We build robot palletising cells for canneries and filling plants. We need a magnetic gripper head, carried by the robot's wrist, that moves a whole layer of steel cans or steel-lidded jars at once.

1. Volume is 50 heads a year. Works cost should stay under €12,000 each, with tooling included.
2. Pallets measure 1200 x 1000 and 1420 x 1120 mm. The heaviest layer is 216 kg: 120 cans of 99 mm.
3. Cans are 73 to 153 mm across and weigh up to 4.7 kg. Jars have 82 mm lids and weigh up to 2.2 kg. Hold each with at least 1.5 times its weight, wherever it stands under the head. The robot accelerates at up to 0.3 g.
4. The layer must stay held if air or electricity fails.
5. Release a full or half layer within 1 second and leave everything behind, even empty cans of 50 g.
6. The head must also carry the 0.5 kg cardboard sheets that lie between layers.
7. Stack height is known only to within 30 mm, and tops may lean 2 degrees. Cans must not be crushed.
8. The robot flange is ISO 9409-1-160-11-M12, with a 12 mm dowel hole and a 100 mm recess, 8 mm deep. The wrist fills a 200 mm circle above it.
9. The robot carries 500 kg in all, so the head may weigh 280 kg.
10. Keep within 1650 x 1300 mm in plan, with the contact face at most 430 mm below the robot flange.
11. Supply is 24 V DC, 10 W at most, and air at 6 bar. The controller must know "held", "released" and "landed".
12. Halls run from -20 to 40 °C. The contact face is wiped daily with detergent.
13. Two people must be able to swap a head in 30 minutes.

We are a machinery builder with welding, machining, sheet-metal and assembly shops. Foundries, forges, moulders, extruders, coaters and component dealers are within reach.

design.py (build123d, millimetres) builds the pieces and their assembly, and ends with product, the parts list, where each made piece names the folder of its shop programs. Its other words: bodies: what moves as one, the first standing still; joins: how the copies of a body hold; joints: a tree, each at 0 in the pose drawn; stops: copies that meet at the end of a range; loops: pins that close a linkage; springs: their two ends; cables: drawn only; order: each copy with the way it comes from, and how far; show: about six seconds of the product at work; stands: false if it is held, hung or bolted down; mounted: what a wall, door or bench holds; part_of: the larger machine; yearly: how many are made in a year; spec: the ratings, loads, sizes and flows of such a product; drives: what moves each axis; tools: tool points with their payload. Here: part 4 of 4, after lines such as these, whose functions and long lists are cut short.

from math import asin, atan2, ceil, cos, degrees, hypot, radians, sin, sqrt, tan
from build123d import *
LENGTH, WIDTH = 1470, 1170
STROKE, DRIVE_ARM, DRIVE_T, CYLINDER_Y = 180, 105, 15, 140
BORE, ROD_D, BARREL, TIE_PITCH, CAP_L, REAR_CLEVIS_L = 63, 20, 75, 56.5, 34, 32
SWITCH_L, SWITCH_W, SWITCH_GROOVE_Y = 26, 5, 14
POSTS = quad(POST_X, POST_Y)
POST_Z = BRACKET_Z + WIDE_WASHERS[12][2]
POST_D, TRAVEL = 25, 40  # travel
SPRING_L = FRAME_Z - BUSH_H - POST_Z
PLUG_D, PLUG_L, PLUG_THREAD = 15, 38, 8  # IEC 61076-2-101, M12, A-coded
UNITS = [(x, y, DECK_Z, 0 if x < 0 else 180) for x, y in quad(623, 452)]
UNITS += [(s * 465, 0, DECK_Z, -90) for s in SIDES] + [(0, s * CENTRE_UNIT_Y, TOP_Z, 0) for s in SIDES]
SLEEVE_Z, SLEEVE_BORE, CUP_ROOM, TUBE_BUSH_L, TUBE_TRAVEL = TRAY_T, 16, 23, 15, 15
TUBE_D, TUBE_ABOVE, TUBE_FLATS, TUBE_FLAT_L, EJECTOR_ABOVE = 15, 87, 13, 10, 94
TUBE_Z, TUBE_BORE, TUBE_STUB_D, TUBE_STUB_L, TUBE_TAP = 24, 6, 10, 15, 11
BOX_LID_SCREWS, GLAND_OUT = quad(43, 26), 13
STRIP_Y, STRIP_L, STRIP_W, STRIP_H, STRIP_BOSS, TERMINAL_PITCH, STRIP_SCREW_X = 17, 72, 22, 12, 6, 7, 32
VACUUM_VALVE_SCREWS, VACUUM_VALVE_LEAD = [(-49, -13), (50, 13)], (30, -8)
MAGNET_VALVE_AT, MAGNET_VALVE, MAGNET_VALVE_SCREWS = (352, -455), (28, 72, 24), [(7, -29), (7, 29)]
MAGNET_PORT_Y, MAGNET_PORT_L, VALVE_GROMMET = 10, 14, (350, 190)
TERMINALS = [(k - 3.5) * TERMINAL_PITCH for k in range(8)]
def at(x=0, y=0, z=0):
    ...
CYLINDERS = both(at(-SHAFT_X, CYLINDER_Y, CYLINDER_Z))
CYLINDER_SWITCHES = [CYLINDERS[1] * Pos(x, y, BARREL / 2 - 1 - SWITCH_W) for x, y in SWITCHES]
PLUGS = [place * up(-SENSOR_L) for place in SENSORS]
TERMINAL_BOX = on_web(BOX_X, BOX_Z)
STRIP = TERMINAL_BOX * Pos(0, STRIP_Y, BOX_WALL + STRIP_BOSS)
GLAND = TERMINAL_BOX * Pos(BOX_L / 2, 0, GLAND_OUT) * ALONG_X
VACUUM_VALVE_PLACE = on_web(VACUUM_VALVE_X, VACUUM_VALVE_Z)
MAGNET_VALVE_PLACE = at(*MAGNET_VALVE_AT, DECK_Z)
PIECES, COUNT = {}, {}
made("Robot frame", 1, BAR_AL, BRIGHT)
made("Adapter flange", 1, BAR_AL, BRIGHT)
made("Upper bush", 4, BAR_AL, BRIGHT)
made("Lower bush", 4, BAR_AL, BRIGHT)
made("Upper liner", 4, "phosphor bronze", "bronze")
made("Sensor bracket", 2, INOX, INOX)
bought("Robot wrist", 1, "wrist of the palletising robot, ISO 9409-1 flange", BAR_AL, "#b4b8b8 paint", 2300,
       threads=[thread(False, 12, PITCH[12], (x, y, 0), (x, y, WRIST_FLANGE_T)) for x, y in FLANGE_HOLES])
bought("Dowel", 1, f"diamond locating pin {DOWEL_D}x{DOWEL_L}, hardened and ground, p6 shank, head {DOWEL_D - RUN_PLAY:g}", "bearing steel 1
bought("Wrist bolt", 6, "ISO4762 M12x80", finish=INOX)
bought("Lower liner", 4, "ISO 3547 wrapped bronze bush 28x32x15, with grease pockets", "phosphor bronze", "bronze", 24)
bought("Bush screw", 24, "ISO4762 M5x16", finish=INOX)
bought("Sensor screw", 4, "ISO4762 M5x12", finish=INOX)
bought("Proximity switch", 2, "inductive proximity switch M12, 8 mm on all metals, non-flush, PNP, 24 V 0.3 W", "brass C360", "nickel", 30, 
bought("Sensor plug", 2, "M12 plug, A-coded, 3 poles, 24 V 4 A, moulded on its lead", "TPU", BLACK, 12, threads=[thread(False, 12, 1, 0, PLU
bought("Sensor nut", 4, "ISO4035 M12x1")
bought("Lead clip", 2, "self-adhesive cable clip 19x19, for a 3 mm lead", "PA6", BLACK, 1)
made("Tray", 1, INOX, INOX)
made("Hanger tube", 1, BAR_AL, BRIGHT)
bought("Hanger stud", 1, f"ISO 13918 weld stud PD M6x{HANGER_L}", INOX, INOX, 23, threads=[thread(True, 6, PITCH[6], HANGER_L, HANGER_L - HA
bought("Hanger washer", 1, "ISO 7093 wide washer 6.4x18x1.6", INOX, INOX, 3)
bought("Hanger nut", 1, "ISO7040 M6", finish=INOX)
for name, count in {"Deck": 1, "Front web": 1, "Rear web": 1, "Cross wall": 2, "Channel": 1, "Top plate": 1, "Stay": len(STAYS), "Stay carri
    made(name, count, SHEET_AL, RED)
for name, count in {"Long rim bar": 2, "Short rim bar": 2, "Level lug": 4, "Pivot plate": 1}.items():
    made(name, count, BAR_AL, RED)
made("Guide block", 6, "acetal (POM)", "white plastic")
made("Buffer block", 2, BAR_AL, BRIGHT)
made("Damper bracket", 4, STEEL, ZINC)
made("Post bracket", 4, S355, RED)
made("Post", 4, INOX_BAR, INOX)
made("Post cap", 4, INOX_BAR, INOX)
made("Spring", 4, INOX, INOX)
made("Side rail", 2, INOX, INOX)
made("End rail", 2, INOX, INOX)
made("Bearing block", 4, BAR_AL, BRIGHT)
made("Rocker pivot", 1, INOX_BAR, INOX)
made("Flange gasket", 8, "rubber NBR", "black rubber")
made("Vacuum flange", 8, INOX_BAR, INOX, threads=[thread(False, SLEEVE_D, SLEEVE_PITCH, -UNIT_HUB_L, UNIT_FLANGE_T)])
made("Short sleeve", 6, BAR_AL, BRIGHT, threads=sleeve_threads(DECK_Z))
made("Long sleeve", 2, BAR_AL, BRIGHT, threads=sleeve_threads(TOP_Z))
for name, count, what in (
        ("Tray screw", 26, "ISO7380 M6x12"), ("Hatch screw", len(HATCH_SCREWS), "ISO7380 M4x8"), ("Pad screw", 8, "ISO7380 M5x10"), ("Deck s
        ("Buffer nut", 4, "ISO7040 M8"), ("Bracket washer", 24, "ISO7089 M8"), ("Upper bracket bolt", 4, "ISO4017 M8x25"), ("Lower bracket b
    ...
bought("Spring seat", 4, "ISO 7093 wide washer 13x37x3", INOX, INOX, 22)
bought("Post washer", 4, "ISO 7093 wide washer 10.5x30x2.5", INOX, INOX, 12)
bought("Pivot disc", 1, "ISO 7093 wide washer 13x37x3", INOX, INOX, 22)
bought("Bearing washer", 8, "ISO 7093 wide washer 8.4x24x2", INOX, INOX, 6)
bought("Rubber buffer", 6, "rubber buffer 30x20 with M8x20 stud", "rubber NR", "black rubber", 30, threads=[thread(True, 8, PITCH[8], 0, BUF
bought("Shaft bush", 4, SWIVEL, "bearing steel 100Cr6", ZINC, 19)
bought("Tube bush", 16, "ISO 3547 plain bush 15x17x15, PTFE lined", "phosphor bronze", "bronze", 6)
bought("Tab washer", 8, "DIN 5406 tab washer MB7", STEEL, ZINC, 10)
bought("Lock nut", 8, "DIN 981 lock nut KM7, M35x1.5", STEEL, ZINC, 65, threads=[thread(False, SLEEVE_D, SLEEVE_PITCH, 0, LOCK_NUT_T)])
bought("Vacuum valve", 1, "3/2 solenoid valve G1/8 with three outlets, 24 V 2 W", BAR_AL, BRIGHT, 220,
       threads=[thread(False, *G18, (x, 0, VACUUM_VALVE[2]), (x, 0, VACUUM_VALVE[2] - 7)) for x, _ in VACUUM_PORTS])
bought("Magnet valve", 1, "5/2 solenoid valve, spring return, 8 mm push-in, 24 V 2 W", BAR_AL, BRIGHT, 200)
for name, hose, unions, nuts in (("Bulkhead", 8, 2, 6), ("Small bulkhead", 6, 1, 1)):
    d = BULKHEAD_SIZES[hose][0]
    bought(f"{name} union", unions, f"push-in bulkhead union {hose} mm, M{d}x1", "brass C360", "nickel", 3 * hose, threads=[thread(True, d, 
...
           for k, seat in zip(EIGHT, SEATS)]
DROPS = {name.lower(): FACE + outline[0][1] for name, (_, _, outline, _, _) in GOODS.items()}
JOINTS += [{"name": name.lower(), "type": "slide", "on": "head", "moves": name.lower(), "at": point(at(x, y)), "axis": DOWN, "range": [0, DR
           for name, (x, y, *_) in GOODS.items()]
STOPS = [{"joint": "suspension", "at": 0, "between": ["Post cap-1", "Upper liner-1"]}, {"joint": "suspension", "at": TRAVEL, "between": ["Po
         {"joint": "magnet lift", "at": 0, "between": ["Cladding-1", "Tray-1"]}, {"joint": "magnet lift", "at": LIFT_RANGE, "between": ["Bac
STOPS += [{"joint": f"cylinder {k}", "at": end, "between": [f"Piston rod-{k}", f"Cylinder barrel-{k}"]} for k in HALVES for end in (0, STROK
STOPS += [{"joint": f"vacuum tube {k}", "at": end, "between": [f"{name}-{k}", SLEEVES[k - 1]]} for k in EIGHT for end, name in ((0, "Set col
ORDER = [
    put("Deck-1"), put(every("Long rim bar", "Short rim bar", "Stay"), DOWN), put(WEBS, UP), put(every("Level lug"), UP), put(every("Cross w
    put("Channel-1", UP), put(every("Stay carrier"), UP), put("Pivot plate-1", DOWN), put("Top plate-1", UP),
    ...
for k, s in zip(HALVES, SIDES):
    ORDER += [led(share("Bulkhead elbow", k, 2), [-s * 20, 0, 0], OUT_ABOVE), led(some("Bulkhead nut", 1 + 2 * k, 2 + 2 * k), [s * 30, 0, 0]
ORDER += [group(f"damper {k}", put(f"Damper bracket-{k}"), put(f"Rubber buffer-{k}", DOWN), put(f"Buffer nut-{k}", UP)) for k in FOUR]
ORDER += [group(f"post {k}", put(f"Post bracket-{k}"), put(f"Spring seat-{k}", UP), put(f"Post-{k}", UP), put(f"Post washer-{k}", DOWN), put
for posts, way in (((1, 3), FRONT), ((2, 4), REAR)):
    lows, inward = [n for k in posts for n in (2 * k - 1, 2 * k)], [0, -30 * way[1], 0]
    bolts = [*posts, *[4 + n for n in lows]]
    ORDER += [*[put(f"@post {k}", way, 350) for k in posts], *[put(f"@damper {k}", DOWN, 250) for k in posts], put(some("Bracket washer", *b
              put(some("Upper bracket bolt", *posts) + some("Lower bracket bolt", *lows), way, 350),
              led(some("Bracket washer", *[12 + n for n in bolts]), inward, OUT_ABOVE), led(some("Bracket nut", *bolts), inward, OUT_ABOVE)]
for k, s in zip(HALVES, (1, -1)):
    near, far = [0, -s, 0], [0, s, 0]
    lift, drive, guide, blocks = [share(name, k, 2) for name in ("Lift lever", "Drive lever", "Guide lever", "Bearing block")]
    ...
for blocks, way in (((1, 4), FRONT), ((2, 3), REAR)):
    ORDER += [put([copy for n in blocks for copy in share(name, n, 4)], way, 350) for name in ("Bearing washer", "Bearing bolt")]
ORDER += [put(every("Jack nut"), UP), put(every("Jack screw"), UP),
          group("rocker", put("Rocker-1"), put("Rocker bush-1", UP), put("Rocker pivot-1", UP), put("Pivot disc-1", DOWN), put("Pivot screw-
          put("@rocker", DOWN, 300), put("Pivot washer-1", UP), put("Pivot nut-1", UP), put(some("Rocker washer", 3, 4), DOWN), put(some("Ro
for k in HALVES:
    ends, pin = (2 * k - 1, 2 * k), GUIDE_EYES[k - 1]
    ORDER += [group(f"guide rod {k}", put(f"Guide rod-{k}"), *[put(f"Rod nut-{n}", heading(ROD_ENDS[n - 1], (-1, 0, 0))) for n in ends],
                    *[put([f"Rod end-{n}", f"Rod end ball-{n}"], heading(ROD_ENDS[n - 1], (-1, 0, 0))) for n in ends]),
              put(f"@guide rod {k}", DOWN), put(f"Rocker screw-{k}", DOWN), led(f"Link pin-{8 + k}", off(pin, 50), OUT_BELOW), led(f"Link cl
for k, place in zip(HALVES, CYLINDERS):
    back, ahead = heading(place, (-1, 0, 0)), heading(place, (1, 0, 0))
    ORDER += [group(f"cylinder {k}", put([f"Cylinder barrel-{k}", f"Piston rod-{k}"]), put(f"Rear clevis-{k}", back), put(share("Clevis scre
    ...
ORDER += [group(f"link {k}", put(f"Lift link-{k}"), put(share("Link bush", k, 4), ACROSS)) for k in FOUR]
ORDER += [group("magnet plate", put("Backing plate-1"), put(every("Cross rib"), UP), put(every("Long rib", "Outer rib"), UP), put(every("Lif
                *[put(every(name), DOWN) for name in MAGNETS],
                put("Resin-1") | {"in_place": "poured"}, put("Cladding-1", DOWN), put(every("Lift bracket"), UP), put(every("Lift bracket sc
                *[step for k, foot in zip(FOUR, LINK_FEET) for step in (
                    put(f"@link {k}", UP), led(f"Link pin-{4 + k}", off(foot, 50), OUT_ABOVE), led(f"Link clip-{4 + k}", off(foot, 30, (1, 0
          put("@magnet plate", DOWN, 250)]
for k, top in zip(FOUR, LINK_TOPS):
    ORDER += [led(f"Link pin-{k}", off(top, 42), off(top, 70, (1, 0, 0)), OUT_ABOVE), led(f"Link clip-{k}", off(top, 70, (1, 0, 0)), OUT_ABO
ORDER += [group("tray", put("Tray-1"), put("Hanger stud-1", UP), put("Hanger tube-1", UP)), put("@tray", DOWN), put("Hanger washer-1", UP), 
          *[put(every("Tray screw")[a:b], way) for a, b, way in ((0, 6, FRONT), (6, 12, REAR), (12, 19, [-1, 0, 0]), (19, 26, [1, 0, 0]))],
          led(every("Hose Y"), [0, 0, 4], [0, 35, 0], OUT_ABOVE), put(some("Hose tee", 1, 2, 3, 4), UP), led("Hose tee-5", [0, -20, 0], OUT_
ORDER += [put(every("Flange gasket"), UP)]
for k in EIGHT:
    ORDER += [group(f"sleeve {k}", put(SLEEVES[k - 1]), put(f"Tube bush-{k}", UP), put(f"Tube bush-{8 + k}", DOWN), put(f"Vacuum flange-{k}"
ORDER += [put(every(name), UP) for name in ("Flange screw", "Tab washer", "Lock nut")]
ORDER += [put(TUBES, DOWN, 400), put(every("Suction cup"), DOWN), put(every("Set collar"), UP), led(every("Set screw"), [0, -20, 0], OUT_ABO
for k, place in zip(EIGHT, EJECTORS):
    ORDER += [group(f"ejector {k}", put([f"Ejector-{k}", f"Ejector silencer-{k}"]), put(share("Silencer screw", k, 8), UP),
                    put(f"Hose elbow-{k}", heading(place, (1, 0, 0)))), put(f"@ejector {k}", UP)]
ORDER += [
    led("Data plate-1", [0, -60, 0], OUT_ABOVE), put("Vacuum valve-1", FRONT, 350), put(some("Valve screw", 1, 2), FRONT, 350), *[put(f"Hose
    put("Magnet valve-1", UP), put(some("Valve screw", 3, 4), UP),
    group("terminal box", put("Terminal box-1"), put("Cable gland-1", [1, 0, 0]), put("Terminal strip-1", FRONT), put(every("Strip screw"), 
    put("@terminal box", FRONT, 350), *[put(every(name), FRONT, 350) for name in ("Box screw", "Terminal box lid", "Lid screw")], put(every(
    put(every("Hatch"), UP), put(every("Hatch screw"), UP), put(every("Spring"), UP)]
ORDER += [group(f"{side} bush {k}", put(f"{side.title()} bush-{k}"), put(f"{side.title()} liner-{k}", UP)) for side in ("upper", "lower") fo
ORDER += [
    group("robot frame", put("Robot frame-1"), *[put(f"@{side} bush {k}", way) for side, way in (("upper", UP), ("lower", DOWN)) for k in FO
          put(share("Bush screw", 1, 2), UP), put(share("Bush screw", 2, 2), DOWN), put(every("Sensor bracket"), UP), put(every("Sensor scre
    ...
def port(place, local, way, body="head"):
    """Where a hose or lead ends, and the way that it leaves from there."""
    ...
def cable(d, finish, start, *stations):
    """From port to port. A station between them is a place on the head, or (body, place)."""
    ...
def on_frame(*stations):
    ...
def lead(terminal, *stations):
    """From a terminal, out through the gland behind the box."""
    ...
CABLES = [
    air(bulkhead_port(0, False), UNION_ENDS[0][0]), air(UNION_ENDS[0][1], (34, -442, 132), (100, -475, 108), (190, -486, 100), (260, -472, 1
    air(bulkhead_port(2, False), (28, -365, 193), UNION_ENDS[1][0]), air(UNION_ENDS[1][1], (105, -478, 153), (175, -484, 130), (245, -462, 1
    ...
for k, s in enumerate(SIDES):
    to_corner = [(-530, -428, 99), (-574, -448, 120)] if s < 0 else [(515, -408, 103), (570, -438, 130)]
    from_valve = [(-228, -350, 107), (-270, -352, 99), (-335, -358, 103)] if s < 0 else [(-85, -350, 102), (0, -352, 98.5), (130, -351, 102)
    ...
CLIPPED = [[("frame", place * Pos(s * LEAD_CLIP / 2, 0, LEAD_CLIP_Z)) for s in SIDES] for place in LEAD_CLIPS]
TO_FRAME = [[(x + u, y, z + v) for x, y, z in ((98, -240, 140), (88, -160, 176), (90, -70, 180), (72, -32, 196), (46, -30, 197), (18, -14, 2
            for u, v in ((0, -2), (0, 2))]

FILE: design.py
CABLES += [
    lead(3, (125, -245, 140), (160, -180, 160), ("barrel 2", CYLINDERS[1] * Pos(60, -SWITCH_GROOVE_Y, 58)), port(CYLINDER_SWITCHES[0], (-SWITCH_L / 2, 0, 5), (-1, 0, 1), "barrel 2")),
    lead(4, (115, -245, 138), (140, -195, 155), ("barrel 2", CYLINDERS[1] * Pos(170, SWITCH_GROOVE_Y, 46)), port(CYLINDER_SWITCHES[1], (-SWITCH_L / 2, 0, 5), (-1, 0, 0), "barrel 2")),
    lead(5, *TO_FRAME[0], *on_frame((-47, 112, 300), (-48, 114, 352), (-84, 104, 370), (-128, 42, 364)), *CLIPPED[0], *on_frame((-110, -90, 360), (-10, -150, 362), (70, -222, 385)),
         port(PLUGS[0], (0, 0, -PLUG_L), (0, 0, -1), "frame")),
    lead(6, *TO_FRAME[1], *on_frame((-45, 116, 300), (-46, 119, 350), (-62, 117, 366), (-86, 123, 363)), *CLIPPED[1], *on_frame((-116, 188, 372), (-102, 226, 388)),
         port(PLUGS[1], (0, 0, -PLUG_L), (0, 0, -1), "frame")),
    lead(7, (130, -250, 122), (195, -260, 150), (265, -276, 197), (320, -275, 202), (343, -283, 194), *[(VALVE_GROMMET[0], y, VALVE_GROMMET[1]) for y in (-303, -318)],
         (351, -350, 178), (352, -365, 150), (352, -371, 120), port(MAGNET_VALVE_PLACE, (0, MAGNET_VALVE[1] / 2 + 32, 12), (0, 1, 0))),
    lead(8, (70, -250, 122), (0, -258, 124), (-88, -270, 130), (-110, -297, 132), port(VACUUM_VALVE_PLACE, (*VACUUM_VALVE_LEAD, 0), (0, 0, -1))),
    cable(7, "grey plastic", port(STRIP, (TERMINALS[0], -STRIP_W / 2, STRIP_H / 2), (1, -0.7, 0)), ("head", TERMINAL_BOX * Pos(20, 0, GLAND_OUT)), port(GLAND, (0, 0, 25), (0, 0, -1)))]

PULL = round(0.6 * 3.14 / 4 * (BORE ** 2 - ROD_D ** 2), -1)  # N on the rod side at 6 bar
product = {
    "name": "Magnetic palletising gripper",
    "yearly": 50,
    "pieces": PIECES, "bodies": BODIES, "joins": JOINS, "joints": JOINTS, "loops": LOOPS, "stops": STOPS, "order": ORDER,
    "drives": [{"joint": f"cylinder {k}", "by": [f"Cylinder barrel-{k}", f"Piston rod-{k}"], "rated": PULL, "peak": round(PULL * 8 / 6, -1), "speed": 250} for k in HALVES],
    "springs": [{"copy": f"Spring-{k}", "from": ["head", point(at(x, y, POST_Z))], "to": ["frame", point(at(x, y, POST_Z + SPRING_L))]} for k, (x, y) in zip(FOUR, POSTS)],
    "tools": [{"on": "Tray-1", "at": point(at()), "payload_kg": 216}],
    # 24 V DC, 0.25 A, from the robot's controller, which holds its 2 A fuse and the stop circuit, to terminals 1 and 2.
    # An eight-core cable brings supply and signals through the gland. Each switch has a three-core lead and each coil a two-core one;
    # terminals 1 and 2 feed the block's rails, on which each 24 V and 0 V core has a clamp of its own; a cable is drawn to its signal's clamp only
    #   3, 4: cylinder switches, magnet up and magnet down, 10 mA each, to inputs.
    #   5, 6: proximity switches, suspension pressed right and left, 10 mA each, to inputs; their plugs part the frame from the head.
    #   7: coil of the 5/2 magnet valve, 85 mA, from an output; without current the magnet stays down.
    #   8: coil of the 3/2 vacuum valve, 85 mA, from an output.
    # Air, in 8 mm hose that belongs to the robot: 6 to 8 bar to the magnet valve, 4 to 6 bar to the vacuum valve.
    "cables": CABLES,
    "show": [{"move": {"suspension": TRAVEL}, "seconds": 1},
             {"move": {"cylinder 1": STROKE, **{f"vacuum tube {k}": TUBE_TRAVEL for k in EIGHT}}, "seconds": 1},
             {"move": {name: drop + TRAVEL for name, drop in DROPS.items()}, "seconds": 0.6},
             {"move": {"suspension": 0, **DROPS}, "seconds": 1.4},
             {"move": {"cylinder 1": 0, **{f"vacuum tube {k}": 0 for k in EIGHT}}, "seconds": 1},
             {"move": {name: 0 for name in DROPS}, "seconds": 1}],
    "stands": False, "mounted": ["Robot wrist-1"], "part_of": "palletising robot",
    "spec": {"size": [LENGTH, WIDTH, None], "grams": 232000,
             "volts": 24, "watts": 10, "celsius": [-20, 40], "mates": [["Robot frame-1", "PCD 160"]],
             "work": [{"drive": "cylinder 1", "by": "fluid", "out": "magnet lift", "travel": 40, "newtons": 3300, "rated": PULL}],
             "flows": [{"of": "air", "bar": 0.75, "in": point(at(x, y, TUBE_Z - 20)), "out": point(at(x, y, seat + EJECTOR_ABOVE + 5)), "bore": 4} for x, y, seat, _ in UNITS[::6]]},
}
